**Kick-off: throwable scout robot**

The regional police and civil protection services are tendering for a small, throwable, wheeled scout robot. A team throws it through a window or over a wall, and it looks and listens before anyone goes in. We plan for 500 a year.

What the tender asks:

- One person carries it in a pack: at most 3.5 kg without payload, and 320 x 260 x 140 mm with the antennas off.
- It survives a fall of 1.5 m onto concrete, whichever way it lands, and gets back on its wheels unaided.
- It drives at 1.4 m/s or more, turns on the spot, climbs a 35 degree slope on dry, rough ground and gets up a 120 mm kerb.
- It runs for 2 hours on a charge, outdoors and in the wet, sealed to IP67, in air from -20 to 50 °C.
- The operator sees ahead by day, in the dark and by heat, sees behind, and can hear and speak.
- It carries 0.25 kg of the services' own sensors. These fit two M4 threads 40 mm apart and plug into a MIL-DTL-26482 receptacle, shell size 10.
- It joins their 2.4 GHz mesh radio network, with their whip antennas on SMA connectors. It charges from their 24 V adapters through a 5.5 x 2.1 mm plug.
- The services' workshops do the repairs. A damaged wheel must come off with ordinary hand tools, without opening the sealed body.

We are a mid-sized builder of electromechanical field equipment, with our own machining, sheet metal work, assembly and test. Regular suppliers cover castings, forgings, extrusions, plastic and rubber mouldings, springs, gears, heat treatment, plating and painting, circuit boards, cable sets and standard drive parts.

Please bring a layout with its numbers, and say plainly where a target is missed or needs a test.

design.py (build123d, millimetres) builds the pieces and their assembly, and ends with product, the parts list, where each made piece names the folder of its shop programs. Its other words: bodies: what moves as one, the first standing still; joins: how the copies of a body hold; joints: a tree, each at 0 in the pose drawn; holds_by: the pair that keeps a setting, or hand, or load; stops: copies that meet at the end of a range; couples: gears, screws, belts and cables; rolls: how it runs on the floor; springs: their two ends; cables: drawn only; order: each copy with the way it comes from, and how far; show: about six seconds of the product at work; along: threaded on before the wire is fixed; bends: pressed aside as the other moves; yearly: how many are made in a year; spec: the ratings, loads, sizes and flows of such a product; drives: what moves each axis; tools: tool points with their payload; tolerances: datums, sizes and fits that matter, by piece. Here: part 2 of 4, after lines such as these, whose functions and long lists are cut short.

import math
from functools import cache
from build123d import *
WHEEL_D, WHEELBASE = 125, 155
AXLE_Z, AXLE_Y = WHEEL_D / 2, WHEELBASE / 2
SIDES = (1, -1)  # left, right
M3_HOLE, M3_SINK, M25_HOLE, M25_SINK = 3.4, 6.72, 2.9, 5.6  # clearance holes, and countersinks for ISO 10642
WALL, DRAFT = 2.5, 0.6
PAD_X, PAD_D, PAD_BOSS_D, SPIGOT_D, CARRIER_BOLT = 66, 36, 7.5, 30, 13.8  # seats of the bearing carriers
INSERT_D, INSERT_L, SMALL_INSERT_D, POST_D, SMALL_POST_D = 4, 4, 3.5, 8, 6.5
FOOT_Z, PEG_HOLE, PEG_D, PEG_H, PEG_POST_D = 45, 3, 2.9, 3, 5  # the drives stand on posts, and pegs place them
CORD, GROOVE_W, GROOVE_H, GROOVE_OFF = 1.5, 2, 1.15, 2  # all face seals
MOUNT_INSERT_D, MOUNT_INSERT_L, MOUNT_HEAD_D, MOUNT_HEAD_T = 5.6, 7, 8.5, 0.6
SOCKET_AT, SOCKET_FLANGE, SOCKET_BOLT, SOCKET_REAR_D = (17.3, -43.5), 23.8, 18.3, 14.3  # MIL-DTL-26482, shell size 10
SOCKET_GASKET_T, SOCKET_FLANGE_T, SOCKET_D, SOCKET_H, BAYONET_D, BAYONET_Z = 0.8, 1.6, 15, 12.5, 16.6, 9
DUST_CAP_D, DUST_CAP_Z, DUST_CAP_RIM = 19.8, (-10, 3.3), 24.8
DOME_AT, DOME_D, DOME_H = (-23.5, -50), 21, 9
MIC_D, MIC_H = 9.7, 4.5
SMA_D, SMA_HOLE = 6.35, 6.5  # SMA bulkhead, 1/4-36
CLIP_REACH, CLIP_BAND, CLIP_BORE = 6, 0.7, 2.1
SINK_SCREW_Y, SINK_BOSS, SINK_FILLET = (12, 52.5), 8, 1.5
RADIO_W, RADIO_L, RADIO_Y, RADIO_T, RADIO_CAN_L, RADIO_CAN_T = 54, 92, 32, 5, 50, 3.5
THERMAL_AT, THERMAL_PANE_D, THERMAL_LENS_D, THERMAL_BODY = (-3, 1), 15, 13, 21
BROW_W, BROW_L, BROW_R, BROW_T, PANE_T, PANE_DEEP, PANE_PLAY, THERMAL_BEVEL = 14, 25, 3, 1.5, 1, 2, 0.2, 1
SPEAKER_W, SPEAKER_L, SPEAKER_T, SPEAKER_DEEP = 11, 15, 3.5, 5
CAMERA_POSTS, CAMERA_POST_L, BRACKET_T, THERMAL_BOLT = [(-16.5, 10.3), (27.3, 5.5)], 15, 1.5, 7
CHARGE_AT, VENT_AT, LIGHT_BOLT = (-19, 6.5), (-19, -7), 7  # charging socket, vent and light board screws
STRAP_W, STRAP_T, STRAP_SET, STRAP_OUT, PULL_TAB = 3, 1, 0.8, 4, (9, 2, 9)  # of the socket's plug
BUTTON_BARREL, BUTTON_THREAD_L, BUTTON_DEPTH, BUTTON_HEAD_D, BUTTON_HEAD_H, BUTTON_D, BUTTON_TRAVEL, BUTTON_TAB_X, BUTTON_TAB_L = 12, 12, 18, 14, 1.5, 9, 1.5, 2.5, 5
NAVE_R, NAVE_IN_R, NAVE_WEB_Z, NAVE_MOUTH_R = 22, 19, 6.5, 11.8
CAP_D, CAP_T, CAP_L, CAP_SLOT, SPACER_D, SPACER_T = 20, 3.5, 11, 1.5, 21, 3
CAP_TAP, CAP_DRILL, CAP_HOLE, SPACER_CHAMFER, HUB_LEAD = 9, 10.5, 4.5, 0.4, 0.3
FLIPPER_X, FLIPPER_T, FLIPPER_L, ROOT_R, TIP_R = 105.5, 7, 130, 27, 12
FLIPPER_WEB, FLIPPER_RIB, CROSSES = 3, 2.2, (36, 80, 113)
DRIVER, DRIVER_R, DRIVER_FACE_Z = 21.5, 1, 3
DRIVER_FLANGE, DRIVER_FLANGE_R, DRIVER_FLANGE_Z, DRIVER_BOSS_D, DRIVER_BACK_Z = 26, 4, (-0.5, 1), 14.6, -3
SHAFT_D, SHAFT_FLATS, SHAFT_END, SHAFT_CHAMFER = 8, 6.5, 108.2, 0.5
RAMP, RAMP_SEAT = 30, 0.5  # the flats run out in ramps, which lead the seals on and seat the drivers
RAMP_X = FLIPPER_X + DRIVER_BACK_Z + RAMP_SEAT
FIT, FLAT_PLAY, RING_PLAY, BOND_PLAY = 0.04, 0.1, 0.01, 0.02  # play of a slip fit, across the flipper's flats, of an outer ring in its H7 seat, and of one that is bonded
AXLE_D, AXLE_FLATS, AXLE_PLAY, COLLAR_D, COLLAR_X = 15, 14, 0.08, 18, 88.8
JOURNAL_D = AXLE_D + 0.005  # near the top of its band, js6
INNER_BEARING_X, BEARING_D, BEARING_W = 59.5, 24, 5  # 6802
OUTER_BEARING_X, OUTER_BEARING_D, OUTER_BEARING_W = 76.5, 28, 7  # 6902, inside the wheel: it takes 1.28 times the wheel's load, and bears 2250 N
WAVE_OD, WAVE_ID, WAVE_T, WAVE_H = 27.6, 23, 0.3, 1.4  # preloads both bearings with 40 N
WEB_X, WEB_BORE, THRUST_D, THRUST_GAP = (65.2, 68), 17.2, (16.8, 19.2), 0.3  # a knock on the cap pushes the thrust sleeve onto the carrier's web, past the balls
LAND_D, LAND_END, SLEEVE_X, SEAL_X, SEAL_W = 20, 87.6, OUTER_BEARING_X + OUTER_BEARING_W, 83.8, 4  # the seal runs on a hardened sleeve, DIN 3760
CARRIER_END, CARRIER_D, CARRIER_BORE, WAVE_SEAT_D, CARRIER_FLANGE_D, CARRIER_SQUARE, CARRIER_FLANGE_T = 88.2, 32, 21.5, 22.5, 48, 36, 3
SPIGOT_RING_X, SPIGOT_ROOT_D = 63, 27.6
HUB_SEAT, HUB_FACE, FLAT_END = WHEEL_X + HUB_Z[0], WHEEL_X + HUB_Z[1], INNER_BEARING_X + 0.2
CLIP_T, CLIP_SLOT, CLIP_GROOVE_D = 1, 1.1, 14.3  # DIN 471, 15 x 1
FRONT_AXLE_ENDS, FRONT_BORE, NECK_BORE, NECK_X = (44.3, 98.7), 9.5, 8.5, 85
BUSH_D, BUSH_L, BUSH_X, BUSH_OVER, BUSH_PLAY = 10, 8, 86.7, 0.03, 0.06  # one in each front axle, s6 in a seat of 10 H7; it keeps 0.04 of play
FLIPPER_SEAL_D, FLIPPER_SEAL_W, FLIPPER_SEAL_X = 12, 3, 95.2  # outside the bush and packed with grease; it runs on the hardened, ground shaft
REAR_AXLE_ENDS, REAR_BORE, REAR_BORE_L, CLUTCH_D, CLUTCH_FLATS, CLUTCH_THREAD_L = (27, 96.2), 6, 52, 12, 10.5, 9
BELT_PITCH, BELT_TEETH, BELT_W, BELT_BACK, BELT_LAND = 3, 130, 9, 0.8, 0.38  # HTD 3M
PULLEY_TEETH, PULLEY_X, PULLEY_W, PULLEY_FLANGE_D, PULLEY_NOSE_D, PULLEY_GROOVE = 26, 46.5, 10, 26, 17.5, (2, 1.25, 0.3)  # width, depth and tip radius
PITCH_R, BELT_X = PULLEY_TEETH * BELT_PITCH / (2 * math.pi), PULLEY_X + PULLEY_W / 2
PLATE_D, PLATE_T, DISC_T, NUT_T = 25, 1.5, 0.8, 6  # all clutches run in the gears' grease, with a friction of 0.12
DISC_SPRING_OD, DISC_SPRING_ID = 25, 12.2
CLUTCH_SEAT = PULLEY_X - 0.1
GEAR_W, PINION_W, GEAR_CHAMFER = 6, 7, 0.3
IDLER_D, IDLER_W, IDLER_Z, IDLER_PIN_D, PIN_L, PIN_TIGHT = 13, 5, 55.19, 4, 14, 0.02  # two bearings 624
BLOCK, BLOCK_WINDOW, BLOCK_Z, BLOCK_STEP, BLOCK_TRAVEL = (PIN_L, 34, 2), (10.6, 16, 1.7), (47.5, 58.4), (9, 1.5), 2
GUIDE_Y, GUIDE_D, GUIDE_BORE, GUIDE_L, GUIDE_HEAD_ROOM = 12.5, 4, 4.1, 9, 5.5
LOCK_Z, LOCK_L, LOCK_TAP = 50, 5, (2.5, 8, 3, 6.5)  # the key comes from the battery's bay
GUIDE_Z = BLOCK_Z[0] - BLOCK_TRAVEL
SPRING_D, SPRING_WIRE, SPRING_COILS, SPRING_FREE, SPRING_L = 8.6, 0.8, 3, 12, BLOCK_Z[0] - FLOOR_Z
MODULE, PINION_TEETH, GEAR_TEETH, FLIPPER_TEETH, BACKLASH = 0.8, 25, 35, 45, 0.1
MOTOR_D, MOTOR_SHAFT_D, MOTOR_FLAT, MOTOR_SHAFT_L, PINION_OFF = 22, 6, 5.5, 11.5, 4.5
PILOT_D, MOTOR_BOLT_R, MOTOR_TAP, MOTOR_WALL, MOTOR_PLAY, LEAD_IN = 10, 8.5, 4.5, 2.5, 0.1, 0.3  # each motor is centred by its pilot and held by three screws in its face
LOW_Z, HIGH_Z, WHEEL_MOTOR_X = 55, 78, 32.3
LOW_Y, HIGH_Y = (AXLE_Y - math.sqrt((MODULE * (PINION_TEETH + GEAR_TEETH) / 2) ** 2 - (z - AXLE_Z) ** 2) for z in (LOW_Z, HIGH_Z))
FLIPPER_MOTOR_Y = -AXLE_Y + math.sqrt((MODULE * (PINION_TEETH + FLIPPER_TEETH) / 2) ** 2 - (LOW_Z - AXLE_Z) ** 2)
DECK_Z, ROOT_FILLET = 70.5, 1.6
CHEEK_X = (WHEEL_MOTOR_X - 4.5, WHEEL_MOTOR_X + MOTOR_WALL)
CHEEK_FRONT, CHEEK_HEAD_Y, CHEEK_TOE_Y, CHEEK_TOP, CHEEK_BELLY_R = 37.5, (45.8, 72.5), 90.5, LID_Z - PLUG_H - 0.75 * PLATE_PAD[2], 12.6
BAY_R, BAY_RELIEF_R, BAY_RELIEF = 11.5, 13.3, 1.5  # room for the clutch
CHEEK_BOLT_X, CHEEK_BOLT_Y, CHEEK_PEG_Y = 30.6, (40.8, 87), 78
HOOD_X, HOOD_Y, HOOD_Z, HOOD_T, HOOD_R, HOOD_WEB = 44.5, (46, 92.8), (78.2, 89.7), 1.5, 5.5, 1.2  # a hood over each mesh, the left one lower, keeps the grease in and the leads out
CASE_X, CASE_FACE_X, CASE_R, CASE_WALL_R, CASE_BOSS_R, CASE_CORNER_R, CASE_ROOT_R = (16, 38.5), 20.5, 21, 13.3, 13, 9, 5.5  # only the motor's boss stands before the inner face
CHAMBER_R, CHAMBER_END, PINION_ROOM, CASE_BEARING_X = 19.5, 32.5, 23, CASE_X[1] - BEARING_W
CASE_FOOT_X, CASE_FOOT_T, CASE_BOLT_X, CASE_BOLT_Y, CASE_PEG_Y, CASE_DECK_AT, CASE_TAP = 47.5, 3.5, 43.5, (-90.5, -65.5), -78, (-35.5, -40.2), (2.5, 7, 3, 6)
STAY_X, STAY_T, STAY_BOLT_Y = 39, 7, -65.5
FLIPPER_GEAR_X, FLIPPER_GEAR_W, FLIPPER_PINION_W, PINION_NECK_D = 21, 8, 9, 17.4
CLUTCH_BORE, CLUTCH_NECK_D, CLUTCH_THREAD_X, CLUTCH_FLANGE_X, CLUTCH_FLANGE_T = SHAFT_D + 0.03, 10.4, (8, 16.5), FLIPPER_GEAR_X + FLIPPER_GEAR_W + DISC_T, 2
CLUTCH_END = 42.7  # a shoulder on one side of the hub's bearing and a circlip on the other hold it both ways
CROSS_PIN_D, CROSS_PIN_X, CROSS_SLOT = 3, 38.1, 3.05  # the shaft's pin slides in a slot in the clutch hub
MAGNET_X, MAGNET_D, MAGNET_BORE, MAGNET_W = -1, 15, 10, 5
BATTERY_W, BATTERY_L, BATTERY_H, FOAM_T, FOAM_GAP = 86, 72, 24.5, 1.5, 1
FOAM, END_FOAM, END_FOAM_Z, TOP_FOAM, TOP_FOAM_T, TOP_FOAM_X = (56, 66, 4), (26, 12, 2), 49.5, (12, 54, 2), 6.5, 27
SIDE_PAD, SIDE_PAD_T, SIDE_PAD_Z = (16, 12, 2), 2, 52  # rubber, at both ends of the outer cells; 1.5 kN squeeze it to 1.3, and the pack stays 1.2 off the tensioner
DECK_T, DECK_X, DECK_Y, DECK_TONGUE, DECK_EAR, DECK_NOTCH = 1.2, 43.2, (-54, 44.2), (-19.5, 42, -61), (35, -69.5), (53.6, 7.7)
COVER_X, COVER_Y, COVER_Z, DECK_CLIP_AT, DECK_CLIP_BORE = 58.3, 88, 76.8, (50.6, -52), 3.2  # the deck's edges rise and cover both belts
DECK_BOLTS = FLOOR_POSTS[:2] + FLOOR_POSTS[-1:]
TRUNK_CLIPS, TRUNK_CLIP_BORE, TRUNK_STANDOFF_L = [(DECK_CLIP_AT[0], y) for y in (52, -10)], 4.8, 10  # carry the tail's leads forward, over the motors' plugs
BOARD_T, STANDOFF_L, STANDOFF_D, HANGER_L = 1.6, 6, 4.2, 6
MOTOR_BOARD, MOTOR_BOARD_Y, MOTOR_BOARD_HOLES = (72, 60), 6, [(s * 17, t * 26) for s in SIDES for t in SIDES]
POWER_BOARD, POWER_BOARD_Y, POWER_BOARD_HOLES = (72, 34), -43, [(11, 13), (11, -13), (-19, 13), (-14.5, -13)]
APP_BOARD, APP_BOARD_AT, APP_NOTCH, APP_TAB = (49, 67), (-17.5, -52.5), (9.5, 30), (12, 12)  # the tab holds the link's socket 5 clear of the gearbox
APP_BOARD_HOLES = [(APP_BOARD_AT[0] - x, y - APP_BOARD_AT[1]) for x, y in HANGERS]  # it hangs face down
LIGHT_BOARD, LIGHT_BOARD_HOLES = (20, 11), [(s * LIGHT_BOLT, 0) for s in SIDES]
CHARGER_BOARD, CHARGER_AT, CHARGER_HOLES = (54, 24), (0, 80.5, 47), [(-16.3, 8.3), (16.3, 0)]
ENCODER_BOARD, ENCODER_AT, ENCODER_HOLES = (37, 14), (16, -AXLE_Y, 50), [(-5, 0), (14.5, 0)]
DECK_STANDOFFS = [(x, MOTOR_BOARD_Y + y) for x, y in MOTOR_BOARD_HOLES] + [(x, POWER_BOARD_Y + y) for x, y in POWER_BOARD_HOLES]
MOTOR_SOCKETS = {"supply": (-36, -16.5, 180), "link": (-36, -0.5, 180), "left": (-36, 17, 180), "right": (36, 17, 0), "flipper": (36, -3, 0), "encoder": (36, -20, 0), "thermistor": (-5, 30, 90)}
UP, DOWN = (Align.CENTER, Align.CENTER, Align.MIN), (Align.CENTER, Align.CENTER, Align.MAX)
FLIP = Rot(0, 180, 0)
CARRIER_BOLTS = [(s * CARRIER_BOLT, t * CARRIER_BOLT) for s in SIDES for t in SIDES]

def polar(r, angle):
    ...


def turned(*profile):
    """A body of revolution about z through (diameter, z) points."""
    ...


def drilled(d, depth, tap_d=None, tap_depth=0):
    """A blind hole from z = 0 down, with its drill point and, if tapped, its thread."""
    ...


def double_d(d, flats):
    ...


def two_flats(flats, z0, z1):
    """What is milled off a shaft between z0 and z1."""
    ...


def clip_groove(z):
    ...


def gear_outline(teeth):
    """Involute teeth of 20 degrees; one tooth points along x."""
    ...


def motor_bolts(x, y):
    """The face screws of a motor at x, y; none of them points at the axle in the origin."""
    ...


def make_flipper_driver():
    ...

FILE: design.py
def flipper_outline(inset):
    slope = math.degrees(math.acos((ROOT_R - TIP_R) / FLIPPER_L))
    (a, b), (c, d) = polar(ROOT_R - inset, slope), polar(TIP_R - inset, slope)
    with BuildSketch(mode=Mode.PRIVATE) as outline:
        with BuildLine():
            ThreePointArc((a, b), (inset - ROOT_R, 0), (a, -b))
            Line((a, -b), (FLIPPER_L + c, -d))
            ThreePointArc((FLIPPER_L + c, -d), (FLIPPER_L + TIP_R - inset, 0), (FLIPPER_L + c, d))
            Line((FLIPPER_L + c, d), (a, b))
        make_face()
    return outline.sketch


@cache
def make_flipper():
    outline, field, driver, half = flipper_outline(0), flipper_outline(FLIPPER_RIB), make_flipper_driver(), FLIPPER_T / 2
    with BuildSketch() as cells:
        add(field)
        with Locations(*[(x, 0) for x in CROSSES]):
            for turn in (45, -45):
                Rectangle(100, FLIPPER_RIB, rotation=turn, mode=Mode.SUBTRACT)
    root, *others = cells.faces().filter_by(lambda f: f.area > 8).sort_by(Axis.X)
    with BuildPart() as flipper:
        extrude(outline, amount=half, both=True, taper=2)
        for way in SIDES:
            extrude([Pos(0, 0, way * FLIPPER_WEB / 2) * cell for cell in others], amount=half, dir=(0, 0, way), mode=Mode.SUBTRACT)
        with BuildSketch(Plane.XY.offset(-half)):  # the root is cored from the wheel's side
            add(root)
            RectangleRounded(DRIVER_FLANGE + 5, DRIVER_FLANGE + 5, 6.5, rotation=45, mode=Mode.SUBTRACT)
        extrude(amount=3, mode=Mode.SUBTRACT)
        with BuildSketch(Plane.XY.offset(DRIVER_FACE_Z)):
            RectangleRounded(DRIVER, DRIVER, DRIVER_R, rotation=45)
        extrude(amount=half, mode=Mode.SUBTRACT)
        with Locations((0, 0, DRIVER_FLANGE_Z[0])):  # room for the buffer to swell
            Cylinder(NAVE_MOUTH_R, FLIPPER_T, align=DOWN, mode=Mode.SUBTRACT)
        Cylinder(SHAFT_D / 2 + 1, FLIPPER_T, mode=Mode.SUBTRACT)
        add(driver, mode=Mode.SUBTRACT)
    return flipper.part


CAP_PROFILE = [(0, CAP_T), (CAP_D - 1, CAP_T), (CAP_D, CAP_T - 0.5), (CAP_D, 0), (3, 0), (3, -1.5), (4, -1.5), (4, 0.5 - CAP_L), (3, -CAP_L), (0, -CAP_L)]


def make_hub_cap():
    body = turned(*CAP_PROFILE)
    with BuildPart() as cap:
        add(body)
        with Locations((0, 0, CAP_T)):
            Box(CAP_D + 2, CAP_SLOT, CAP_SLOT, align=DOWN, mode=Mode.SUBTRACT)
    return cap.part


def make_cap_spacer():
    with BuildPart() as spacer:
        Cylinder(SPACER_D / 2, SPACER_T, align=UP)
        chamfer(spacer.edges().group_by(Axis.Z)[-1], SPACER_CHAMFER)
        Hole(CAP_HOLE / 2)
    return spacer.part


# ---- Axles and drives; z of carrier and axles is the distance from the robot's middle
CARRIER_SKIN = [(SPIGOT_D - 1.6, INNER_BEARING_X), (SPIGOT_D - FIT, INNER_BEARING_X + 1.2), (SPIGOT_D - FIT, SPIGOT_RING_X - GROOVE_W / 2), (SPIGOT_ROOT_D, SPIGOT_RING_X - GROOVE_W / 2),
                (SPIGOT_ROOT_D, SPIGOT_RING_X + GROOVE_W / 2), (SPIGOT_D - FIT, SPIGOT_RING_X + GROOVE_W / 2), (SPIGOT_D - FIT, PAD_X), (CARRIER_FLANGE_D, PAD_X),
                (CARRIER_FLANGE_D, PAD_X + CARRIER_FLANGE_T), (CARRIER_D, PAD_X + CARRIER_FLANGE_T), (CARRIER_D, CARRIER_END - 0.4), (CARRIER_D - 0.8, CARRIER_END)]
OUTER_SEAT = [(OUTER_BEARING_D + 0.8, CARRIER_END), (OUTER_BEARING_D + RING_PLAY, CARRIER_END - 0.7), (OUTER_BEARING_D + RING_PLAY, OUTER_BEARING_X - WAVE_H), (WAVE_SEAT_D, OUTER_BEARING_X - WAVE_H),
              (WAVE_SEAT_D, WEB_X[1]), (WEB_BORE, WEB_X[1])]
INNER_SEAT = [(BEARING_D + 0.8, INNER_BEARING_X), (BEARING_D + RING_PLAY, INNER_BEARING_X + 0.4), (BEARING_D + RING_PLAY, INNER_BEARING_X + BEARING_W), (CARRIER_BORE, INNER_BEARING_X + BEARING_W),
              (CARRIER_BORE, WEB_X[0]), (WEB_BORE, WEB_X[0])]


def make_bearing_carrier():
    body = turned(*CARRIER_SKIN, *OUTER_SEAT, *INNER_SEAT[::-1])
    with BuildPart() as carrier:
        add(body)
        Box(CARRIER_SQUARE, CARRIER_SQUARE, CARRIER_END + 1, align=UP, mode=Mode.INTERSECT)
        with Locations(*[(*at, PAD_X + CARRIER_FLANGE_T) for at in CARRIER_BOLTS]):
            CounterSinkHole(M3_HOLE / 2, M3_SINK / 2, CARRIER_FLANGE_T, 90)
    return carrier.part


THRUST_SKIN = [(THRUST_D[0] - 0.4, INNER_BEARING_X + BEARING_W), (THRUST_D[0], INNER_BEARING_X + BEARING_W + 0.2), (THRUST_D[0], WEB_X[1] + THRUST_GAP), (THRUST_D[1], WEB_X[1] + THRUST_GAP),
               (THRUST_D[1], OUTER_BEARING_X)]
SLEEVE_SKIN = [(COLLAR_D, COLLAR_X), (LAND_D, LAND_END), (LAND_D, SEAL_X + 0.2), (THRUST_D[1] - 0.2, SLEEVE_X)]


def sleeve_bore(x0, x1):
    bore = JOURNAL_D + FIT
    return [(bore + 2 * LEAD_IN, x0), (bore, x0 + math.copysign(LEAD_IN, x1 - x0)), (bore, x1 - math.copysign(LEAD_IN, x1 - x0)), (bore + 2 * LEAD_IN, x1)]


def make_thrust_sleeve():  # spaces the two inner rings
    return turned(*THRUST_SKIN, *sleeve_bore(OUTER_BEARING_X, INNER_BEARING_X + BEARING_W))


def make_seal_sleeve():  # its cone leads the lip on
    return turned(*SLEEVE_SKIN, *sleeve_bore(SLEEVE_X, COLLAR_X))


def axle_middle(end):
    """From the pulley's seat over the journal and the collar to the wheel's end."""
    return [(AXLE_D - FIT, INNER_BEARING_X - 0.3), (JOURNAL_D, INNER_BEARING_X), (JOURNAL_D, COLLAR_X), (COLLAR_D, COLLAR_X), (COLLAR_D, HUB_SEAT),
            (AXLE_D - FIT, HUB_SEAT), (AXLE_D - FIT, end - 0.4), (AXLE_D - FIT - 0.8, end)]


FRONT_AXLE_SKIN = [(AXLE_D - FIT - 0.8, FRONT_AXLE_ENDS[0]), (AXLE_D - FIT, FRONT_AXLE_ENDS[0] + 0.4), *axle_middle(FRONT_AXLE_ENDS[1])]
FRONT_AXLE_GROOVES = (PULLEY_X - CLIP_SLOT, HUB_FACE)
REAR_AXLE_SKIN = [(CLUTCH_D - 1.4, REAR_AXLE_ENDS[0]), (CLUTCH_D, REAR_AXLE_ENDS[0] + 0.7), (CLUTCH_D, CLUTCH_SEAT), (AXLE_D - FIT - 0.6, CLUTCH_SEAT), (AXLE_D - FIT, CLUTCH_SEAT + 0.3),
                  *axle_middle(REAR_AXLE_ENDS[1])]
FRONT_SEATS = [(FLIPPER_SEAL_D + 0.5, FRONT_AXLE_ENDS[1]), (FLIPPER_SEAL_D + RING_PLAY, FRONT_AXLE_ENDS[1] - 0.5), (FLIPPER_SEAL_D + RING_PLAY, FLIPPER_SEAL_X), (BUSH_D + 0.6, FLIPPER_SEAL_X),
               (BUSH_D + RING_PLAY, FLIPPER_SEAL_X - 0.5), (BUSH_D + RING_PLAY, BUSH_X), (NECK_BORE, BUSH_X)]  # for the seal, and the bush behind it


def make_front_axle():
    x0, x1 = FRONT_AXLE_ENDS
    body, hole = turned((0, x0), *FRONT_AXLE_SKIN, *FRONT_SEATS, (NECK_BORE, NECK_X), (0, NECK_X)), Pos(0, 0, x0) * FLIP * drilled(FRONT_BORE, NECK_X - x0)
    grooves = [clip_groove(x) for x in FRONT_AXLE_GROOVES]
    flats = [two_flats(AXLE_FLATS - AXLE_PLAY, x0, FLAT_END), two_flats(AXLE_FLATS - AXLE_PLAY, HUB_SEAT, x1)]
    with BuildPart() as axle:
        add(body)
        add([hole] + grooves + flats, mode=Mode.SUBTRACT)
    return axle.part


def make_rear_axle():
    x0, x1 = REAR_AXLE_ENDS
    body, holes = turned((0, x0), *REAR_AXLE_SKIN, (0, x1)), [Pos(0, 0, x0) * FLIP * drilled(REAR_BORE, REAR_BORE_L), Pos(0, 0, x1) * drilled(3.3, CAP_DRILL, 4, CAP_TAP)]
    flats = [two_flats(CLUTCH_FLATS - FIT, x0, CLUTCH_SEAT), two_flats(AXLE_FLATS - AXLE_PLAY, CLUTCH_SEAT, FLAT_END), two_flats(AXLE_FLATS - AXLE_PLAY, HUB_SEAT, x1)]
    with BuildPart() as axle:
        add(body)
        add(holes, mode=Mode.SUBTRACT)
        for waste in flats:
            add(waste, mode=Mode.SUBTRACT)
    return axle.part


def make_flipper_shaft():
    hole, level = drilled(3.3, CAP_DRILL, 4, CAP_TAP), (SHAFT_FLATS - FLAT_PLAY) / 2
    with BuildPart(mode=Mode.PRIVATE) as flats:
        with BuildSketch(Plane.YZ):
            Polygon((level, SHAFT_END), (level, RAMP_X), (level + 1, RAMP_X - 1 / math.tan(math.radians(RAMP))), (level + 1, SHAFT_END), align=None)
            mirror(about=Plane.YZ)
        extrude(amount=SHAFT_D, both=True)
    with BuildPart() as shaft:
        Cylinder(SHAFT_D / 2, 2 * SHAFT_END)
        chamfer(shaft.edges().filter_by(GeomType.CIRCLE), SHAFT_CHAMFER)
        for end in (Pos(), FLIP):
            add([end * Pos(0, 0, SHAFT_END) * hole, end * flats.part], mode=Mode.SUBTRACT)
        with Locations(Plane((0, 0, -CROSS_PIN_X), z_dir=(0, 1, 0))):
            Hole((CROSS_PIN_D - PIN_TIGHT) / 2)
    return shaft.part


PULLEY_SKIN = [(2 * (PITCH_R - BELT_LAND) - 1, 0), (2 * (PITCH_R - BELT_LAND), 0.5), (2 * (PITCH_R - BELT_LAND), PULLEY_W), (PULLEY_FLANGE_D, PULLEY_W), (PULLEY_FLANGE_D, PULLEY_W + 1),
               (PULLEY_NOSE_D, PULLEY_W + 1), (PULLEY_NOSE_D, INNER_BEARING_X - PULLEY_X)]


def make_pulley():  # HTD 3M, 26 teeth
    (wide, deep, tip), long, bore = PULLEY_GROOVE, INNER_BEARING_X - PULLEY_X, double_d(AXLE_D, AXLE_FLATS)
    blank = turned((0, 0), *PULLEY_SKIN, (0, long))
    with BuildSketch() as teeth:
        Circle(PITCH_R - BELT_LAND)
        with PolarLocations(PITCH_R - BELT_LAND - deep + wide / 2, PULLEY_TEETH):
            Circle(wide / 2, mode=Mode.SUBTRACT)
        fillet([v for v in teeth.vertices() if math.hypot(v.X, v.Y) > PITCH_R - BELT_LAND - 0.01], tip)
    with BuildPart() as pulley:
        add(blank)
        with BuildSketch():
            Circle(PITCH_R)
            add(teeth.sketch, mode=Mode.SUBTRACT)
        extrude(amount=PULLEY_W, mode=Mode.SUBTRACT)
        extrude(bore, amount=long, mode=Mode.SUBTRACT)
    return pulley.part


def clutch_plate(d):
    bore = double_d(CLUTCH_D + 0.25, CLUTCH_FLATS + 0.15)
    with BuildPart() as plate:
        with BuildSketch():
            Circle(d / 2)
            add(bore, mode=Mode.SUBTRACT)
        extrude(amount=PLATE_T)
    return plate.part


def make_back_plate():  # also the rear pulley's inner flange
    return clutch_plate(PULLEY_FLANGE_D)


def make_pressure_plate():
    return clutch_plate(PLATE_D)


def make_friction_disc():
    with BuildPart() as disc:
        Cylinder(PLATE_D / 2, DISC_T, align=UP)
        Hole(CLUTCH_D / 2 + 0.15)
    return disc.part


def pinion_bore():
    """A slip fit on the motor's D shaft; retaining compound holds it along the axis."""
    with BuildSketch(mode=Mode.PRIVATE) as bore:
        Circle((MOTOR_SHAFT_D + FIT) / 2)
        split(bisect_by=Plane.YZ.offset(MOTOR_FLAT - (MOTOR_SHAFT_D - FIT) / 2), keep=Keep.BOTTOM)
    return bore.sketch


def make_pinion():
    teeth, bore = gear_outline(PINION_TEETH), pinion_bore()
    with BuildPart() as pinion:
        extrude(teeth, amount=PINION_W)
        extrude(bore, amount=PINION_W, mode=Mode.SUBTRACT)
    return pinion.part


PINION_SKIN = [(PINION_NECK_D, FLIPPER_PINION_W), *[(d, x - CASE_X[0] - PINION_OFF) for d, x in ((PINION_NECK_D, CASE_BEARING_X), (JOURNAL_D, CASE_BEARING_X), (JOURNAL_D, CASE_X[1] - 0.4),
                                                                                                  (JOURNAL_D - 0.8, CASE_X[1]))]]


def make_flipper_pinion():  # with a journal for its own bearing
    teeth, bore, long = gear_outline(PINION_TEETH), pinion_bore(), PINION_SKIN[-1][1]
    journal = turned((0, FLIPPER_PINION_W), *PINION_SKIN, (0, long))
    with BuildPart() as pinion:
        extrude(teeth, amount=FLIPPER_PINION_W)
        add(journal)
        extrude(bore, amount=long, mode=Mode.SUBTRACT)
    return pinion.part


def clutch_gear(count, width):
    teeth = gear_outline(count)
    with BuildPart() as gear:
        extrude(teeth, amount=width)
        Hole(CLUTCH_D / 2 + FIT / 2)
        chamfer([e for e in gear.edges().filter_by(GeomType.CIRCLE) if e.is_closed], GEAR_CHAMFER)
    return gear.part


def make_wheel_gear():
    return clutch_gear(GEAR_TEETH, GEAR_W)


def make_flipper_gear():
    return clutch_gear(FLIPPER_TEETH, FLIPPER_GEAR_W)


CLUTCH_FRONT = [(MAGNET_BORE - 0.6, MAGNET_X), (MAGNET_BORE - 0.15, MAGNET_X + LEAD_IN), (MAGNET_BORE - 0.15, MAGNET_X + MAGNET_W), (CLUTCH_NECK_D, MAGNET_X + MAGNET_W), (CLUTCH_NECK_D, CLUTCH_THREAD_X[0]),
                (CLUTCH_D, CLUTCH_THREAD_X[0] + 0.8), (CLUTCH_D, CLUTCH_FLANGE_X), (PLATE_D, CLUTCH_FLANGE_X), (PLATE_D, CLUTCH_FLANGE_X + CLUTCH_FLANGE_T)]
CLUTCH_BACK = [(AXLE_D - FIT - 0.8, CLUTCH_END), (AXLE_D - FIT, CLUTCH_END - 0.4), (AXLE_D - FIT, CASE_X[1]), (JOURNAL_D, CASE_X[1] - 0.3), (JOURNAL_D, CASE_BEARING_X), (PINION_NECK_D, CASE_BEARING_X),
               (PINION_NECK_D, CLUTCH_FLANGE_X + CLUTCH_FLANGE_T)]
CLUTCH_MOUTH, CLUTCH_FLAT_END = [(CLUTCH_BORE + 1, CLUTCH_END), (CLUTCH_BORE, CLUTCH_END - 0.5)], FLIPPER_GEAR_X - 0.3


def make_clutch_hub():  # carries the flipper gear's clutch and the encoder's magnet
    body, flats = turned((CLUTCH_BORE, MAGNET_X), *CLUTCH_FRONT, *CLUTCH_BACK[::-1], *CLUTCH_MOUTH), two_flats(CLUTCH_FLATS - FIT, MAGNET_X, CLUTCH_FLAT_END)
    groove = clip_groove(CASE_X[1])
    with BuildPart() as hub:
        add(body)
        add([flats, groove], mode=Mode.SUBTRACT)
        with Locations((0, 0, CLUTCH_FLANGE_X + CLUTCH_FLANGE_T)):
            Box(CROSS_SLOT, PLATE_D, CLUTCH_END, align=UP, mode=Mode.SUBTRACT)
    return hub.part


def from_rear_axle(y, z):
    return y - AXLE_Y, z - AXLE_Z


WHEEL_MOTORS = [from_rear_axle(LOW_Y, LOW_Z), from_rear_axle(HIGH_Y, HIGH_Z)]


def cheek_outline():
    (y0, y1), toe = CHEEK_HEAD_Y, AXLE_Z - BAY_R
    corners = [(CHEEK_FRONT, FOOT_Z), (CHEEK_TOE_Y, FOOT_Z), (CHEEK_TOE_Y, toe), (AXLE_Y, toe), (y1, AXLE_Z), (y1, CHEEK_TOP), (y0, CHEEK_TOP), (y0, DECK_Z), (CHEEK_FRONT, DECK_Z)]
    with BuildSketch(mode=Mode.PRIVATE) as side:
        Polygon(*[from_rear_axle(*at) for at in corners], align=None)
        Circle(BAY_R, mode=Mode.SUBTRACT)
        with Locations(WHEEL_MOTORS[0]):
            Circle(CHEEK_BELLY_R)
        belly = [v for v in side.vertices() if abs(v.Y + AXLE_Z - FOOT_Z) < 0.01 and abs(v.X - WHEEL_MOTORS[0][0]) < CHEEK_BELLY_R]
        fillet(belly + [side.vertices().sort_by_distance(from_rear_axle(y0, DECK_Z))[0]], ROOT_FILLET)
    return side.sketch


def hood_outline(own):
    """Its front wall and its roof."""
    (y0, y1), z = HOOD_Y, HOOD_Z[own]
    corners = [(y0, DECK_Z + 1), (y0 + HOOD_T, DECK_Z + 1), (y0 + HOOD_T, z), (y1, z), (y1, z + HOOD_T), (y0, z + HOOD_T)]
    with BuildSketch(mode=Mode.PRIVATE) as hood:
        Polygon(*[from_rear_axle(*at) for at in corners], align=None)
        fillet(hood.vertices().sort_by_distance(from_rear_axle(*corners[2]))[0], HOOD_R)
    return hood.sketch


def web_outline(own):
    """The cheek with the thin web behind it, which closes the hood toward the middle."""
    side, toe, top = cheek_outline(), AXLE_Z - BAY_R, HOOD_Z[own] + HOOD_T
    corners = [(AXLE_Y - BAY_RELIEF_R, toe), (CHEEK_TOE_Y, toe), (HOOD_Y[1], toe + HOOD_Y[1] - CHEEK_TOE_Y), (HOOD_Y[1], top), (AXLE_Y - BAY_RELIEF_R, top)]
    with BuildSketch(mode=Mode.PRIVATE) as web:
        add(side)
        Polygon(*[from_rear_axle(*at) for at in corners], align=None)
        fillet(web.vertices().sort_by_distance(from_rear_axle(CHEEK_HEAD_Y[1], top))[0], ROOT_FILLET)
    return web.sketch


def motor_plate(own):
    """As on the left side, for the lower (0) or the upper (1) motor; the origin is on the rear axle, and z the distance from the middle."""
    (x0, x1), side, web, hood, seat = CHEEK_X, cheek_outline(), web_outline(own), hood_outline(own), MOTOR_D + MOTOR_PLAY
    pocket = turned((0, x0), (seat + 2 * LEAD_IN, x0), (seat, x0 + LEAD_IN), (seat, WHEEL_MOTOR_X), (0, WHEEL_MOTOR_X))
    with BuildPart(mode=Mode.PRIVATE) as plate:
        extrude(Pos(0, 0, x0) * side, amount=x1 - HOOD_WEB - x0, dir=(0, 0, 1))
        extrude(Pos(0, 0, x1) * web, amount=HOOD_WEB, dir=(0, 0, -1))
        extrude(Pos(0, 0, x1) * hood, amount=HOOD_X - x1, dir=(0, 0, 1))
        add([Pos(*at) * pocket for at in WHEEL_MOTORS], mode=Mode.SUBTRACT)
        with Locations((0, 0, x1)):
            Cylinder(BAY_RELIEF_R, BAY_RELIEF, align=DOWN, mode=Mode.SUBTRACT)
        with Locations((*WHEEL_MOTORS[own], x1)):
            Cylinder((PILOT_D + FIT) / 2, MOTOR_WALL, align=DOWN, mode=Mode.SUBTRACT)
        with Locations(*[(*at, x1) for at in motor_bolts(*WHEEL_MOTORS[own])]):
            CounterSinkHole(M25_HOLE / 2, M25_SINK / 2, MOTOR_WALL, 90)
        for y, d in ((CHEEK_BOLT_Y[0], M3_HOLE), (CHEEK_BOLT_Y[1], M3_HOLE), (CHEEK_PEG_Y, PEG_HOLE)):
            with Locations(Plane((y - AXLE_Y, 0, CHEEK_BOLT_X), z_dir=(0, 1, 0))):
                Hole(d / 2)
    return plate.part


def make_left_motor_plate():
    return motor_plate(0)


def make_right_motor_plate():
    return mirror(motor_plate(1), about=Plane.XZ)


def from_front_axle(y, z):
    """As seen from the right: x points to the nose."""
    return -AXLE_Y - y, z - AXLE_Z


CASE_MOTOR = from_front_axle(FLIPPER_MOTOR_Y, LOW_Z)


def case_outline():
    rear, top = CASE_MOTOR[0] - CASE_WALL_R, DECK_Z - AXLE_Z
    with BuildSketch(mode=Mode.PRIVATE) as side:
        Polygon((rear, -CASE_R), (CASE_R, -CASE_R), (CASE_R, 0), (0, top), (rear, top), align=None)
        fillet(side.vertices().sort_by_distance((rear, -CASE_R))[0], CASE_WALL_R)
        fillet(side.vertices().sort_by_distance((CASE_R, -CASE_R))[0], CASE_CORNER_R)
        Circle(CASE_R)
        fillet(side.vertices().sort_by_distance((-CASE_R, top))[0], CASE_ROOT_R)
    return side.sketch


def case_foot():
    with BuildSketch(mode=Mode.PRIVATE) as foot:
        with Locations(from_front_axle(sum(CASE_BOLT_Y) / 2, FOOT_Z)):
            Rectangle(CASE_BOLT_Y[1] - CASE_BOLT_Y[0] + POST_D, CASE_FOOT_T, align=(Align.CENTER, Align.MIN))
    return foot.sketch

def make_flipper_gearbox():  # the origin is on the flipper shaft, and z the distance from the middle
    (x0, x1), side, foot, deck_hole, ring = CASE_X, case_outline(), case_foot(), drilled(*CASE_TAP), BEARING_D + BOND_PLAY
    seat = turned((0, x1), (ring + 2 * LEAD_IN, x1), (ring, x1 - LEAD_IN), (ring, CASE_BEARING_X), (PINION_ROOM, CASE_BEARING_X), (PINION_ROOM, x0 + MOTOR_WALL), (0, x0 + MOTOR_WALL))
    from_above = lambda x, y, z: Plane((*from_front_axle(y, z), x), z_dir=(0, 1, 0)).location
    with BuildPart() as case:
        extrude(Pos(0, 0, CASE_FACE_X) * side, amount=x1 - CASE_FACE_X, dir=(0, 0, 1))
        with Locations((*CASE_MOTOR, x0)):
            Cylinder(CASE_BOSS_R, CASE_FACE_X - x0, align=UP)
        extrude(Pos(0, 0, x1) * foot, amount=CASE_FOOT_X - x1)
        with Locations((0, 0, x0)):
            Cylinder(CHAMBER_R, CHAMBER_END - x0, align=UP, mode=Mode.SUBTRACT)
        add([seat, Pos(*CASE_MOTOR) * seat], mode=Mode.SUBTRACT)
        with Locations((*CASE_MOTOR, x0)):
            Cylinder((PILOT_D + FIT) / 2, MOTOR_WALL, align=UP, mode=Mode.SUBTRACT)
        with Locations(*[(*at, x0 + MOTOR_WALL) for at in motor_bolts(*CASE_MOTOR)]):
            Hole(M25_HOLE / 2, MOTOR_WALL)
        with Locations(*[from_above(CASE_BOLT_X, y, FOOT_Z + CASE_FOOT_T) for y in CASE_BOLT_Y]):
            CounterSinkHole(M3_HOLE / 2, M3_SINK / 2, CASE_FOOT_T, 90)
        with Locations(from_above(CASE_BOLT_X, CASE_PEG_Y, FOOT_Z + CASE_FOOT_T)):
            Hole(PEG_HOLE / 2, CASE_FOOT_T)
        add(from_above(-CASE_DECK_AT[0], CASE_DECK_AT[1], DECK_Z) * deck_hole, mode=Mode.SUBTRACT)
    return case.part


STAY_BOLT = STAY_BOLT_Y - FLIPPER_MOTOR_Y


def stay_outline():
    with BuildSketch(mode=Mode.PRIVATE) as side:
        with Locations((STAY_BOLT - STAY_T / 2, FOOT_Z - LOW_Z)):
            Rectangle(STAY_T / 2 - STAY_BOLT - CASE_WALL_R / 2, DECK_Z - FOOT_Z, align=Align.MIN)
        Circle(CASE_WALL_R)
        fillet([v for v in side.vertices() if abs(math.hypot(v.X, v.Y) - CASE_WALL_R) < 0.01 and v.X < 0], ROOT_FILLET)
    return side.sketch


def make_motor_stay():  # the motor's axis is z
    side = stay_outline()
    with BuildPart() as stay:
        extrude(side, amount=STAY_T / 2, both=True)
        Hole((MOTOR_D + MOTOR_PLAY) / 2)
        chamfer([e for e in stay.edges().filter_by(GeomType.CIRCLE) if e.is_closed], LEAD_IN)
        with Locations(Plane((STAY_BOLT, 0, 0), z_dir=(0, 1, 0))):
            Hole(M3_HOLE / 2)
    return stay.part


def make_tensioner_block():  # z is the height above the ground
    (z0, z1), lock = BLOCK_Z, drilled(*LOCK_TAP)
    with BuildPart() as block:
        with BuildSketch(Plane.XY.offset(z0)):
            RectangleRounded(*BLOCK)
            RectangleRounded(*BLOCK_WINDOW, mode=Mode.SUBTRACT)
        extrude(amount=z1 - z0)
        with Locations(*[(0, t * (BLOCK[1] - BLOCK_STEP[0]) / 2, z1) for t in SIDES]):  # both ends step down under the belt
            Box(BLOCK[0], *BLOCK_STEP, align=DOWN, mode=Mode.SUBTRACT)
        with Locations(*[(0, t * GUIDE_Y, z1) for t in SIDES]):  # the screws' heads end its way up
            CounterBoreHole(GUIDE_BORE / 2, GUIDE_HEAD_ROOM / 2, z1 - GUIDE_Z - GUIDE_L + BLOCK_TRAVEL)
        with Locations(Plane((0, 0, IDLER_Z), z_dir=(1, 0, 0))):
            Hole((IDLER_PIN_D - PIN_TIGHT) / 2)
        add([Plane((-BLOCK[0] / 2, t * GUIDE_Y, LOCK_Z), z_dir=(-1, 0, 0)).location * lock for t in SIDES], mode=Mode.SUBTRACT)
    return block.part


def make_tensioner_spring():
    return make_ring(SPRING_D - 2 * SPRING_WIRE, SPRING_D, SPRING_L)


# ---- Battery deck and boards
COVER_IN = DECK_X + 3 * DECK_T  # where the flat of a cover begins


def deck_outline():
    (y0, y1), (x0, x1, front), (ear_x, ear_y) = DECK_Y, DECK_TONGUE, DECK_EAR
    corners = [(x0, y0), (x0, front), (ear_x, front), (ear_x, ear_y), (x1, ear_y), (x1, y0), (DECK_X, y0), (DECK_X, y1), (-DECK_X, y1), (-DECK_X, y0)]
    with BuildSketch(mode=Mode.PRIVATE) as plate:
        Polygon(*corners, align=None)
        with Locations((0, y1)):  # leads come up here
            RectangleRounded(DECK_NOTCH[0], 2 * DECK_NOTCH[1], 3, mode=Mode.SUBTRACT)
        fillet([v for v in plate.vertices() if v.Y < y0 - 1 or abs(abs(v.X) - DECK_NOTCH[0] / 2) < 0.01 and v.Y > y1 - 0.01], 2)
        with Locations(*DECK_BOLTS, CASE_DECK_AT):
            Circle(M3_HOLE / 2, mode=Mode.SUBTRACT)
        with Locations(*DECK_STANDOFFS):
            Circle(STANDOFF_D / 2, mode=Mode.SUBTRACT)
    return plate.sketch


def cover_outline():
    """The left cover, seen from above."""
    with BuildSketch(mode=Mode.PRIVATE) as cover:
        with Locations((COVER_IN + 0.5, 0)):
            RectangleRounded(COVER_X - COVER_IN - 0.5, 2 * COVER_Y, 3, align=(Align.MIN, Align.CENTER))
        with Locations((COVER_IN, DECK_Y[0])):
            Rectangle(1, DECK_Y[1] - DECK_Y[0], align=Align.MIN)
        with Locations(DECK_CLIP_AT):
            Circle(STANDOFF_D / 2, mode=Mode.SUBTRACT)
    return cover.sketch


def make_battery_deck():
    plate, cover, rise = deck_outline(), cover_outline(), COVER_Z - DECK_Z
    with BuildPart() as deck:
        with BuildSketch(Plane.XZ.offset(-DECK_Y[0])):  # the two bends and the wall between them
            for centre, corner in (((DECK_X, 2 * DECK_T), (Align.MIN, Align.MAX)), ((COVER_IN, rise - DECK_T), (Align.MAX, Align.MIN))):
                with BuildSketch(mode=Mode.PRIVATE) as bend:
                    Circle(2 * DECK_T)
                    Circle(DECK_T, mode=Mode.SUBTRACT)
                    Rectangle(3 * DECK_T, 3 * DECK_T, align=corner, mode=Mode.INTERSECT)
                add(Pos(*centre) * bend.sketch)
            with Locations((DECK_X + DECK_T, 2 * DECK_T)):
                Rectangle(DECK_T, rise - 3 * DECK_T, align=Align.MIN)
        extrude(amount=DECK_Y[0] - DECK_Y[1])
        extrude(Pos(0, 0, rise) * cover, amount=DECK_T, dir=(0, 0, 1))
        mirror(about=Plane.YZ)
        extrude(plate, amount=DECK_T, dir=(0, 0, 1))
        with Locations(*[(*at, rise + DECK_T) for at in TRUNK_CLIPS]):
            Hole(STANDOFF_D / 2, DECK_T)
    return deck.part


def flat_pad(size, thick=FOAM_T):
    with BuildPart() as pad:
        with BuildSketch():
            RectangleRounded(*size)
        extrude(amount=thick)
    return pad.part


def make_battery_pad():
    return flat_pad(FOAM)


def make_battery_end_pad():
    return flat_pad(END_FOAM)


def make_battery_top_pad():
    return flat_pad(TOP_FOAM, TOP_FOAM_T)


def make_battery_side_pad():
    return flat_pad(SIDE_PAD, SIDE_PAD_T)


def bare_board(size, holes, hole_d=2.7, notch=None, tab=None, pegs=()):
    with BuildPart() as board:
        with BuildSketch() as flat:
            Rectangle(*size)
            if notch:
                with Locations((size[0] / 2, 3)):
                    Rectangle(2 * notch[0], notch[1], mode=Mode.SUBTRACT)
            if tab:
                with Locations((size[0] / 2, -size[1] / 2)):
                    Rectangle(*tab, align=Align.MIN)
            fillet(flat.vertices(), 2)
            with Locations(*holes):
                Circle(hole_d / 2, mode=Mode.SUBTRACT)
            for at in pegs:
                with Locations(at):
                    Circle(1.5, mode=Mode.SUBTRACT)
        extrude(amount=BOARD_T)
    return board.part


def make_motor_board():
    motor_sockets = [MOTOR_SOCKETS[name] for name in ("left", "right", "flipper")]  # Micro-Fit 3.0, 2 x 4, each on two pegs
    return bare_board(MOTOR_BOARD, MOTOR_BOARD_HOLES, pegs=[(x - math.copysign(4.95, x), y + s * 2.35) for x, y, _ in motor_sockets for s in SIDES])


def make_power_board():
    return bare_board(POWER_BOARD, POWER_BOARD_HOLES)


def make_application_board():
    return bare_board(APP_BOARD, APP_BOARD_HOLES, notch=APP_NOTCH, tab=APP_TAB)


def make_light_board():
    return bare_board(LIGHT_BOARD, LIGHT_BOARD_HOLES, 2.2)


def make_charger_board():
    return bare_board(CHARGER_BOARD, CHARGER_HOLES)


def make_encoder_board():
    return bare_board(ENCODER_BOARD, ENCODER_HOLES)


# ---- Bought parts
def make_ring(bore, outside, width):
    return turned((bore, 0), (outside, 0), (outside, width), (bore, width))


def make_screw(kind, d, length):
    """kind: socket (ISO 4762), button (ISO 7380), sunk (ISO 10642) or pan (ISO 7045)."""
    head, high, key = {"socket": ({2.5: 4.5, 3: 5.5, 4: 7}.get(d), d, {2.5: 2, 3: 2.5, 4: 3}.get(d)), "button": ({2.5: 4.7, 3: 5.7}.get(d), 0.55 * d, d - 1), "sunk": (2.24 * d, 0, {2.5: 1.5, 3: 2}.get(d)),
                       "pan": (2 * d, 0.82 * d, 0)}[kind]
    crown = {"socket": [(head - 0.5, high), (head, high - 0.25), (head, 0), (d, 0)], "sunk": [(head, 0), (d, -0.62 * d)]}.get(kind, [(0.5 * head, high), (0.85 * head, 0.62 * high), (head, 0.2 * high), (head, 0), (d, 0)])
    body = turned((0, high), *crown, (d, 0.12 * d - length), (0.76 * d, -length), (0, -length))
    with BuildPart() as screw:
        add(body)
        with BuildSketch(Plane.XY.offset(high)):
            if key:
                RegularPolygon(key / 2, 6, major_radius=False)
            else:
                Rectangle(0.9 * d, 0.22 * d)
                Rectangle(0.22 * d, 0.9 * d)
        extrude(amount=-0.42 * d, mode=Mode.SUBTRACT)
    return screw.part


def make_set_screw():
    body = turned((0, 0), (3, 0), (3, 0.36 - LOCK_L), (2.3, -LOCK_L), (0, -LOCK_L))
    with BuildPart() as screw:
        add(body)
        with BuildSketch():
            RegularPolygon(1.5 / 2, 6, major_radius=False)
        extrude(amount=-2, mode=Mode.SUBTRACT)
    return screw.part


def make_pin(d):
    return turned((0, 0), (0.8 * d, 0), (d, 0.1 * d), (d, PIN_L - 0.1 * d), (0.8 * d, PIN_L), (0, PIN_L))


def make_hexagon(flats, bore, high, stud=0):
    """A nut or a standoff; a male standoff has a stud on top and a blind thread."""
    with BuildPart() as nut:
        with BuildSketch():
            RegularPolygon(flats / 2, 6, major_radius=False)
        extrude(amount=high)
        Cylinder(bore / 2, 7 if stud else high, align=UP, mode=Mode.SUBTRACT)
        if stud:
            with Locations((0, 0, high)):
                Cylinder(bore / 2, stud, align=UP)
    return nut.part


def make_insert(d):
    return turned((d, 0), (d + 1, 0), (d + 1, -INSERT_L), (d, -INSERT_L))


def make_payload_insert():
    return turned((4, 0), (MOUNT_HEAD_D, 0), (MOUNT_HEAD_D, -MOUNT_HEAD_T), (MOUNT_INSERT_D + 0.08, -MOUNT_HEAD_T), (MOUNT_INSERT_D + 0.08, -MOUNT_INSERT_L), (4, -MOUNT_INSERT_L))


def make_o_ring(bore, cord):
    with BuildPart() as ring:
        Torus((bore + cord) / 2, cord / 2)
    return ring.part


def make_face_seal(w, l, r):
    """An O-ring as it lies in its groove."""
    with BuildPart() as ring:
        with BuildSketch(mode=Mode.PRIVATE) as way:
            RectangleRounded(w, l, r)
        with BuildSketch(Plane.XZ):
            with Locations((w / 2, 0)):
                Circle(CORD / 2)
        sweep(path=way.wire())
    return ring.part


def make_lip_seal():
    """Its open side, z = 0, faces the water."""
    return turned((OUTER_BEARING_D + 0.06, 0), (OUTER_BEARING_D + 0.06, SEAL_W), (LAND_D + 1.2, SEAL_W), (LAND_D, SEAL_W - 0.6), (LAND_D + 1, SEAL_W - 1.2), (LAND_D - 0.2, 1.2), (LAND_D + 1.4, 0.4),
                  (LAND_D + 2.6, 0.4), (LAND_D + 2.6, SEAL_W - 1.2), (OUTER_BEARING_D - 2, SEAL_W - 1.2), (OUTER_BEARING_D - 2, 0))


def make_flipper_seal():
    """Its open side, z = 0, faces the water."""
    outside, wide = FLIPPER_SEAL_D + 0.06, FLIPPER_SEAL_W
    return turned((outside, 0), (outside, wide), (SHAFT_D + 1, wide), (SHAFT_D - 0.2, 1), (SHAFT_D + 0.5, 0.4), (SHAFT_D + 1.1, 0.6), (SHAFT_D + 1.9, wide - 0.8), (outside - 1.4, wide - 0.8), (outside - 1.4, 0))


def make_wave_washer():
    wave = lambda d: Edge.make_spline([(*polar(d / 2, a), (WAVE_H - WAVE_T) / 2 * (1 + math.cos(math.radians(3 * a)))) for a in range(0, 360, 10)], periodic=True)
    with BuildPart() as washer:
        extrude(Face.make_surface_from_curves(wave(WAVE_ID), wave(WAVE_OD)), amount=WAVE_T, dir=(0, 0, 1))
    return washer.part


def make_circlip():
    inner = CLIP_GROOVE_D / 2
    with BuildPart() as ring:
        with BuildSketch():
            with Locations((0.45, 0)):
                Circle(inner + 1.75)
            with Locations((-0.6 * inner, 0)):
                Rectangle(inner, 10, align=(Align.MAX, Align.CENTER))
            Circle(inner + 3.6, mode=Mode.INTERSECT)
            Circle(inner, mode=Mode.SUBTRACT)
            Rectangle(2 * inner, 3.3, align=(Align.MAX, Align.CENTER), mode=Mode.SUBTRACT)
            with Locations((-8.4, 3.3), (-8.4, -3.3)):
                Circle(0.85, mode=Mode.SUBTRACT)
        extrude(amount=CLIP_T)
    return ring.part


def make_disc_spring(thick, high):
    with BuildPart() as disc:
        with BuildSketch(Plane.XZ):  # the cone's section; its thickness is measured upright
            Polygon((DISC_SPRING_OD / 2, 0), (DISC_SPRING_OD / 2, thick), (DISC_SPRING_ID / 2, high), (DISC_SPRING_ID / 2, high - thick), align=None)
            fillet(vertices(), 0.12 * thick)
        revolve(axis=Axis.Z)
    return disc.part


def belt_way():
    """The pitch line as (turn radius, length) stretches, from the start of the free strand; 0 is a straight run, a negative radius the idler."""
    rise, idler = AXLE_Z - IDLER_Z, IDLER_D / 2 + BELT_BACK
    reach = math.hypot(AXLE_Y, rise)
    dip, run = math.asin((PITCH_R + idler) / reach) - math.atan2(rise, AXLE_Y), math.sqrt(reach**2 - (PITCH_R + idler) ** 2)
    wrap = (PITCH_R, PITCH_R * (math.pi + dip))
    return [(0, WHEELBASE), wrap, (0, run), (-idler, 2 * idler * dip), (0, run), wrap]


def belt_point(s, out):
    """The point that lies s along the belt and out from its pitch line."""
    x, y, heading = AXLE_Y, -PITCH_R, math.pi
    s %= sum(long for _, long in belt_way())
    for r, long in belt_way():
        step = min(s, long)
        if r:
            x, y = x + r * (math.sin(heading) - math.sin(heading - step / r)), y - r * (math.cos(heading) - math.cos(heading - step / r))
            heading -= step / r
        else:
            x, y = x + step * math.cos(heading), y + step * math.sin(heading)
        s -= step
    return x - out * math.sin(heading), y + out * math.cos(heading)


def make_belt():
    tooth = [(-0.95, 0), (-0.5, 1.05), (0.5, 1.05), (0.95, 0)]
    with BuildPart() as belt:
        with BuildSketch():
            with BuildLine():
                s = 0
                for r, long in belt_way():
                    ends = [belt_point(s + f * long, BELT_BACK) for f in (0, 0.5, 1)]
                    ThreePointArc(*ends) if r else Line(ends[0], ends[2])
                    s += long
            make_face()
            Polygon(*[belt_point(k * s / BELT_TEETH + u, -BELT_LAND - h) for k in range(BELT_TEETH) for u, h in tooth][::-1], align=None, mode=Mode.SUBTRACT)
        extrude(amount=BELT_W / 2, both=True)
    return belt.part


def make_gear_motor(length, head):
    """Planetary head and brushless motor behind the front face at z = 0."""
    case = turned((MOTOR_SHAFT_D + 0.1, 1), (PILOT_D - 0.4, 1), (PILOT_D, 0.8), (PILOT_D, 0), (MOTOR_D - 0.6, 0), (MOTOR_D, -0.3), (MOTOR_D, 0.3 - head), (MOTOR_D - 0.6, -head), (MOTOR_D, -0.3 - head),
                  (MOTOR_D, 0.6 - length), (MOTOR_D - 1.2, -length), (0, -length), (0, -8), (MOTOR_SHAFT_D + 0.1, -8))
    with BuildPart() as motor:
        add(case)
        with PolarLocations(MOTOR_BOLT_R, 3):
            Cylinder(2.5 / 2, MOTOR_TAP, align=DOWN, mode=Mode.SUBTRACT)
    return motor.part


def make_motor_shaft():
    with BuildPart() as shaft:
        with Locations((0, 0, -7.9)):
            Cylinder(MOTOR_SHAFT_D / 2, MOTOR_SHAFT_L + 7.9, align=UP)
        chamfer(shaft.edges().group_by(Axis.Z)[-1], 0.3)
        with Locations((MOTOR_FLAT - MOTOR_SHAFT_D / 2, 0, PINION_OFF)):
            Box(2, MOTOR_SHAFT_D, MOTOR_SHAFT_L, align=(Align.MIN, Align.CENTER, Align.MIN), mode=Mode.SUBTRACT)
    return shaft.part


def make_battery():
    """Four 21700 cells and their protection board in a sleeve."""
    with BuildPart() as pack:
        with BuildSketch(Plane.XZ):
            RectangleRounded(BATTERY_W, BATTERY_H, 10)
        extrude(amount=BATTERY_L / 2, both=True)
        chamfer(pack.edges().filter_by(Plane.XZ), 0.8)
    return pack.part


def make_radio():
    with BuildPart() as radio:
        with BuildSketch():
            RectangleRounded(RADIO_W, RADIO_L, 3)
        extrude(amount=-RADIO_T)
        with BuildSketch(Plane.XY.offset(-RADIO_T)):
            with Locations((0, (RADIO_CAN_L - RADIO_L) / 2 + 1)):
                RectangleRounded(RADIO_W - 2, RADIO_CAN_L, 2)
        extrude(amount=-RADIO_CAN_T)
        with Locations(*[(0, y - RADIO_Y) for y in SINK_SCREW_Y]):
            Hole(1.5, RADIO_T)
    return radio.part


def make_antenna():
    coils = [p for k in range(5) for p in ((9.5, 14.5 + 3 * k), (11.8, 15.3 + 3 * k), (11.8, 16.5 + 3 * k), (9.5, 17.3 + 3 * k))]
    return turned((10, 0), (13.5, 0), (13.5, 7), (11.5, 14), *coils, (9.5, 30), (16, 30), (17, 30.6), (17, 71.4), (16, 72), (12.8, 72), (12.8, 104.5), (12, 105.6), (10.5, 106), (0, 106),
                  (0, 8), (SMA_D, 8), (SMA_D, 2.2), (10, 2.2))


def make_bulkhead():
    """A right-angle SMA bulkhead jack; z = 0 is the panel's outer face."""
    body = turned((0, 7), (SMA_D, 7), (SMA_D, -WALL), (9, -WALL), (9, -WALL - 1.8), (0, -WALL - 1.8))
    with BuildPart() as jack:
        add(body)
        with Locations((0, 0, -WALL - 1.8)):
            Box(6, 6, 5, align=DOWN)
    return jack.part


def make_payload_socket():
    body = turned((0, -9), (SOCKET_REAR_D, -9), (SOCKET_REAR_D, 0), (SOCKET_D, 0), (SOCKET_D, SOCKET_H), (SOCKET_D - 3, SOCKET_H), (SOCKET_D - 3, 4), (0, 4))
    with BuildPart() as socket:
        with BuildSketch():
            RectangleRounded(SOCKET_FLANGE, SOCKET_FLANGE, 2)
            with GridLocations(SOCKET_BOLT, SOCKET_BOLT, 2, 2):
                Circle(1.5, mode=Mode.SUBTRACT)
        extrude(amount=SOCKET_FLANGE_T)
        add(body)
        with Locations(*[Rot(0, 0, 120 * k) * Pos(BAYONET_D / 2, 0, BAYONET_Z) * Rot(0, 90, 0) for k in range(3)]):
            Cylinder(1, 1.5, align=DOWN)
        with Locations((0, 0, 4)):
            with PolarLocations(3.3, 6):
                Cylinder(0.5, 6, align=UP)
    return socket.part


def make_dust_cap():
    """z = 0 rests on the socket's mouth; the skirt clears the bayonet pins."""
    (z0, z1), grip, skirt = DUST_CAP_Z, SOCKET_D - 0.08, BAYONET_D + 1
    return turned((skirt, z0), (DUST_CAP_D, z0), (DUST_CAP_D + 1, z1 - 1.4), (DUST_CAP_RIM, z1 - 1.4), (DUST_CAP_RIM, z1 - 0.4), (DUST_CAP_RIM - 0.8, z1), (0, z1), (0, 0), (grip, 0), (grip, -2),
                  (skirt, -2.4))


def make_dome():
    with BuildPart() as dome:
        with BuildSketch(Plane.XZ):
            with BuildLine():
                Polyline((0, DOME_H), (0, -5.6), (4, -5.6), (4, 0), (DOME_D / 2, 0))
                TangentArc((0, DOME_H), (DOME_D / 2, 0), tangent=(1, 0))
            make_face()
        revolve(axis=Axis.Z)
    return dome.part


def make_microphone():
    """z = 0 is its front, under a waterproof membrane."""
    return turned((0, 0), (MIC_D - 0.5, 0), (MIC_D, -0.25), (MIC_D, -MIC_H), (0, -MIC_H))


def make_power_switch():
    """The head seats on z = 0, on its own sealing ring."""
    well = BUTTON_HEAD_H - 2.6 - BUTTON_TRAVEL
    body = turned((0, well), (BUTTON_D + 0.2, well), (BUTTON_D + 0.2, BUTTON_HEAD_H), (BUTTON_HEAD_D - 1.6, BUTTON_HEAD_H), (BUTTON_HEAD_D, BUTTON_HEAD_H - 0.8), (BUTTON_HEAD_D, 0), (BUTTON_BARREL, 0),
                  (BUTTON_BARREL, -BUTTON_THREAD_L), (BUTTON_BARREL - 2, -BUTTON_THREAD_L), (BUTTON_BARREL - 2, -BUTTON_DEPTH), (0, -BUTTON_DEPTH))
    with BuildPart() as switch:
        add(body)
        with Locations(*[(s * BUTTON_TAB_X, 0, -BUTTON_DEPTH) for s in SIDES]):
            Box(0.5, 2.2, BUTTON_TAB_L, align=DOWN)
    return switch.part


def make_power_button():
    return turned((0, BUTTON_HEAD_H + 0.3), (BUTTON_D - 0.5, BUTTON_HEAD_H + 0.3), (BUTTON_D, BUTTON_HEAD_H), (BUTTON_D, BUTTON_HEAD_H - 2.5), (0, BUTTON_HEAD_H - 2.5))


def make_thermal_camera():
    """z = 0 is its back."""
    with BuildPart() as camera:
        with BuildSketch():
            RectangleRounded(THERMAL_BODY, THERMAL_BODY, 1.5)
        extrude(amount=11)
        Cylinder(THERMAL_LENS_D / 2, CAMERA_POST_L + 4, align=UP)
        with Locations(*[(s * THERMAL_BOLT, -s * THERMAL_BOLT) for s in SIDES]):
            Cylinder(1, 4.5, align=UP, mode=Mode.SUBTRACT)
    return camera.part


def make_colour_camera():
    return turned((0, 5.2), (5, 5.2), (5, 5.5), (8, 5.5), (8, 0), (10, 0), (10, -7), (0, -7))


def make_speaker():
    with BuildPart() as speaker:
        with BuildSketch():
            RectangleRounded(SPEAKER_W, SPEAKER_L, 1.5)
        extrude(amount=-SPEAKER_T)
    return speaker.part


def make_pane(d):
    with BuildPart() as pane:
        Cylinder(d / 2, PANE_T, align=UP)
    return pane.part


def make_charging_socket():
    return turned((5.6, 2), (10, 2), (10, 0), (8, 0), (8, -8), (6.5, -8), (6.5, -13), (0, -13), (0, 0), (2, 0), (2, -7), (5.6, -7))


def make_socket_plug():
    """Its sleeve is squeezed 14 per cent between the socket's bore and pin; the eye of its strap lies under the vent."""
    body, reach = turned((0, 2), (10, 2), (11, 1.5), (11, 0), (6.2, 0), (6.2, -4), (5.4, -5), (2, -5), (2, -1.5), (0, -1.5)), CHARGE_AT[1] - VENT_AT[1]
    with BuildPart() as plug:
        with BuildSketch(Plane.XY.offset(-2)):
            with Locations((-STRAP_OUT, -reach / 2)):
                Circle((reach + STRAP_W) / 2)
                Circle((reach - STRAP_W) / 2, mode=Mode.SUBTRACT)
                Rectangle(reach, 2 * reach, align=(Align.MIN, Align.CENTER), mode=Mode.SUBTRACT)
            Circle(5.2, mode=Mode.SUBTRACT)
            with Locations((0, -reach)):
                Circle(6)
                Circle(4, mode=Mode.SUBTRACT)
        extrude(amount=STRAP_T)
        with Locations((-5.9, -0.3, -2)):
            Box(1.4, STRAP_W - 1, 3.4, align=UP)
        add(body)
        with Locations((0, 0, 2)):
            Box(*PULL_TAB, align=UP)
    return plug.part


def make_vent():
    with BuildPart() as vent:
        with BuildSketch():
            RegularPolygon(5.5, 6, major_radius=False)
        extrude(amount=3.5)
        Cylinder(4, 7, align=DOWN)
    return vent.part


def make_cable_clip(bore):
    """A P-clip that hangs under z = 0; its screw stands at the origin."""
    with BuildPart() as clip:
        with BuildSketch(Plane.XZ):
            with Locations((-2.75, 0)):
                Rectangle(CLIP_REACH + 2.75, 2 * CLIP_BAND, align=(Align.MIN, Align.MAX))
            with Locations((CLIP_REACH, -bore / 2 - CLIP_BAND)):
                Circle(bore / 2 + CLIP_BAND)
                Circle(bore / 2, mode=Mode.SUBTRACT)
        extrude(amount=3, both=True)
        Hole(1.35)
    return clip.part
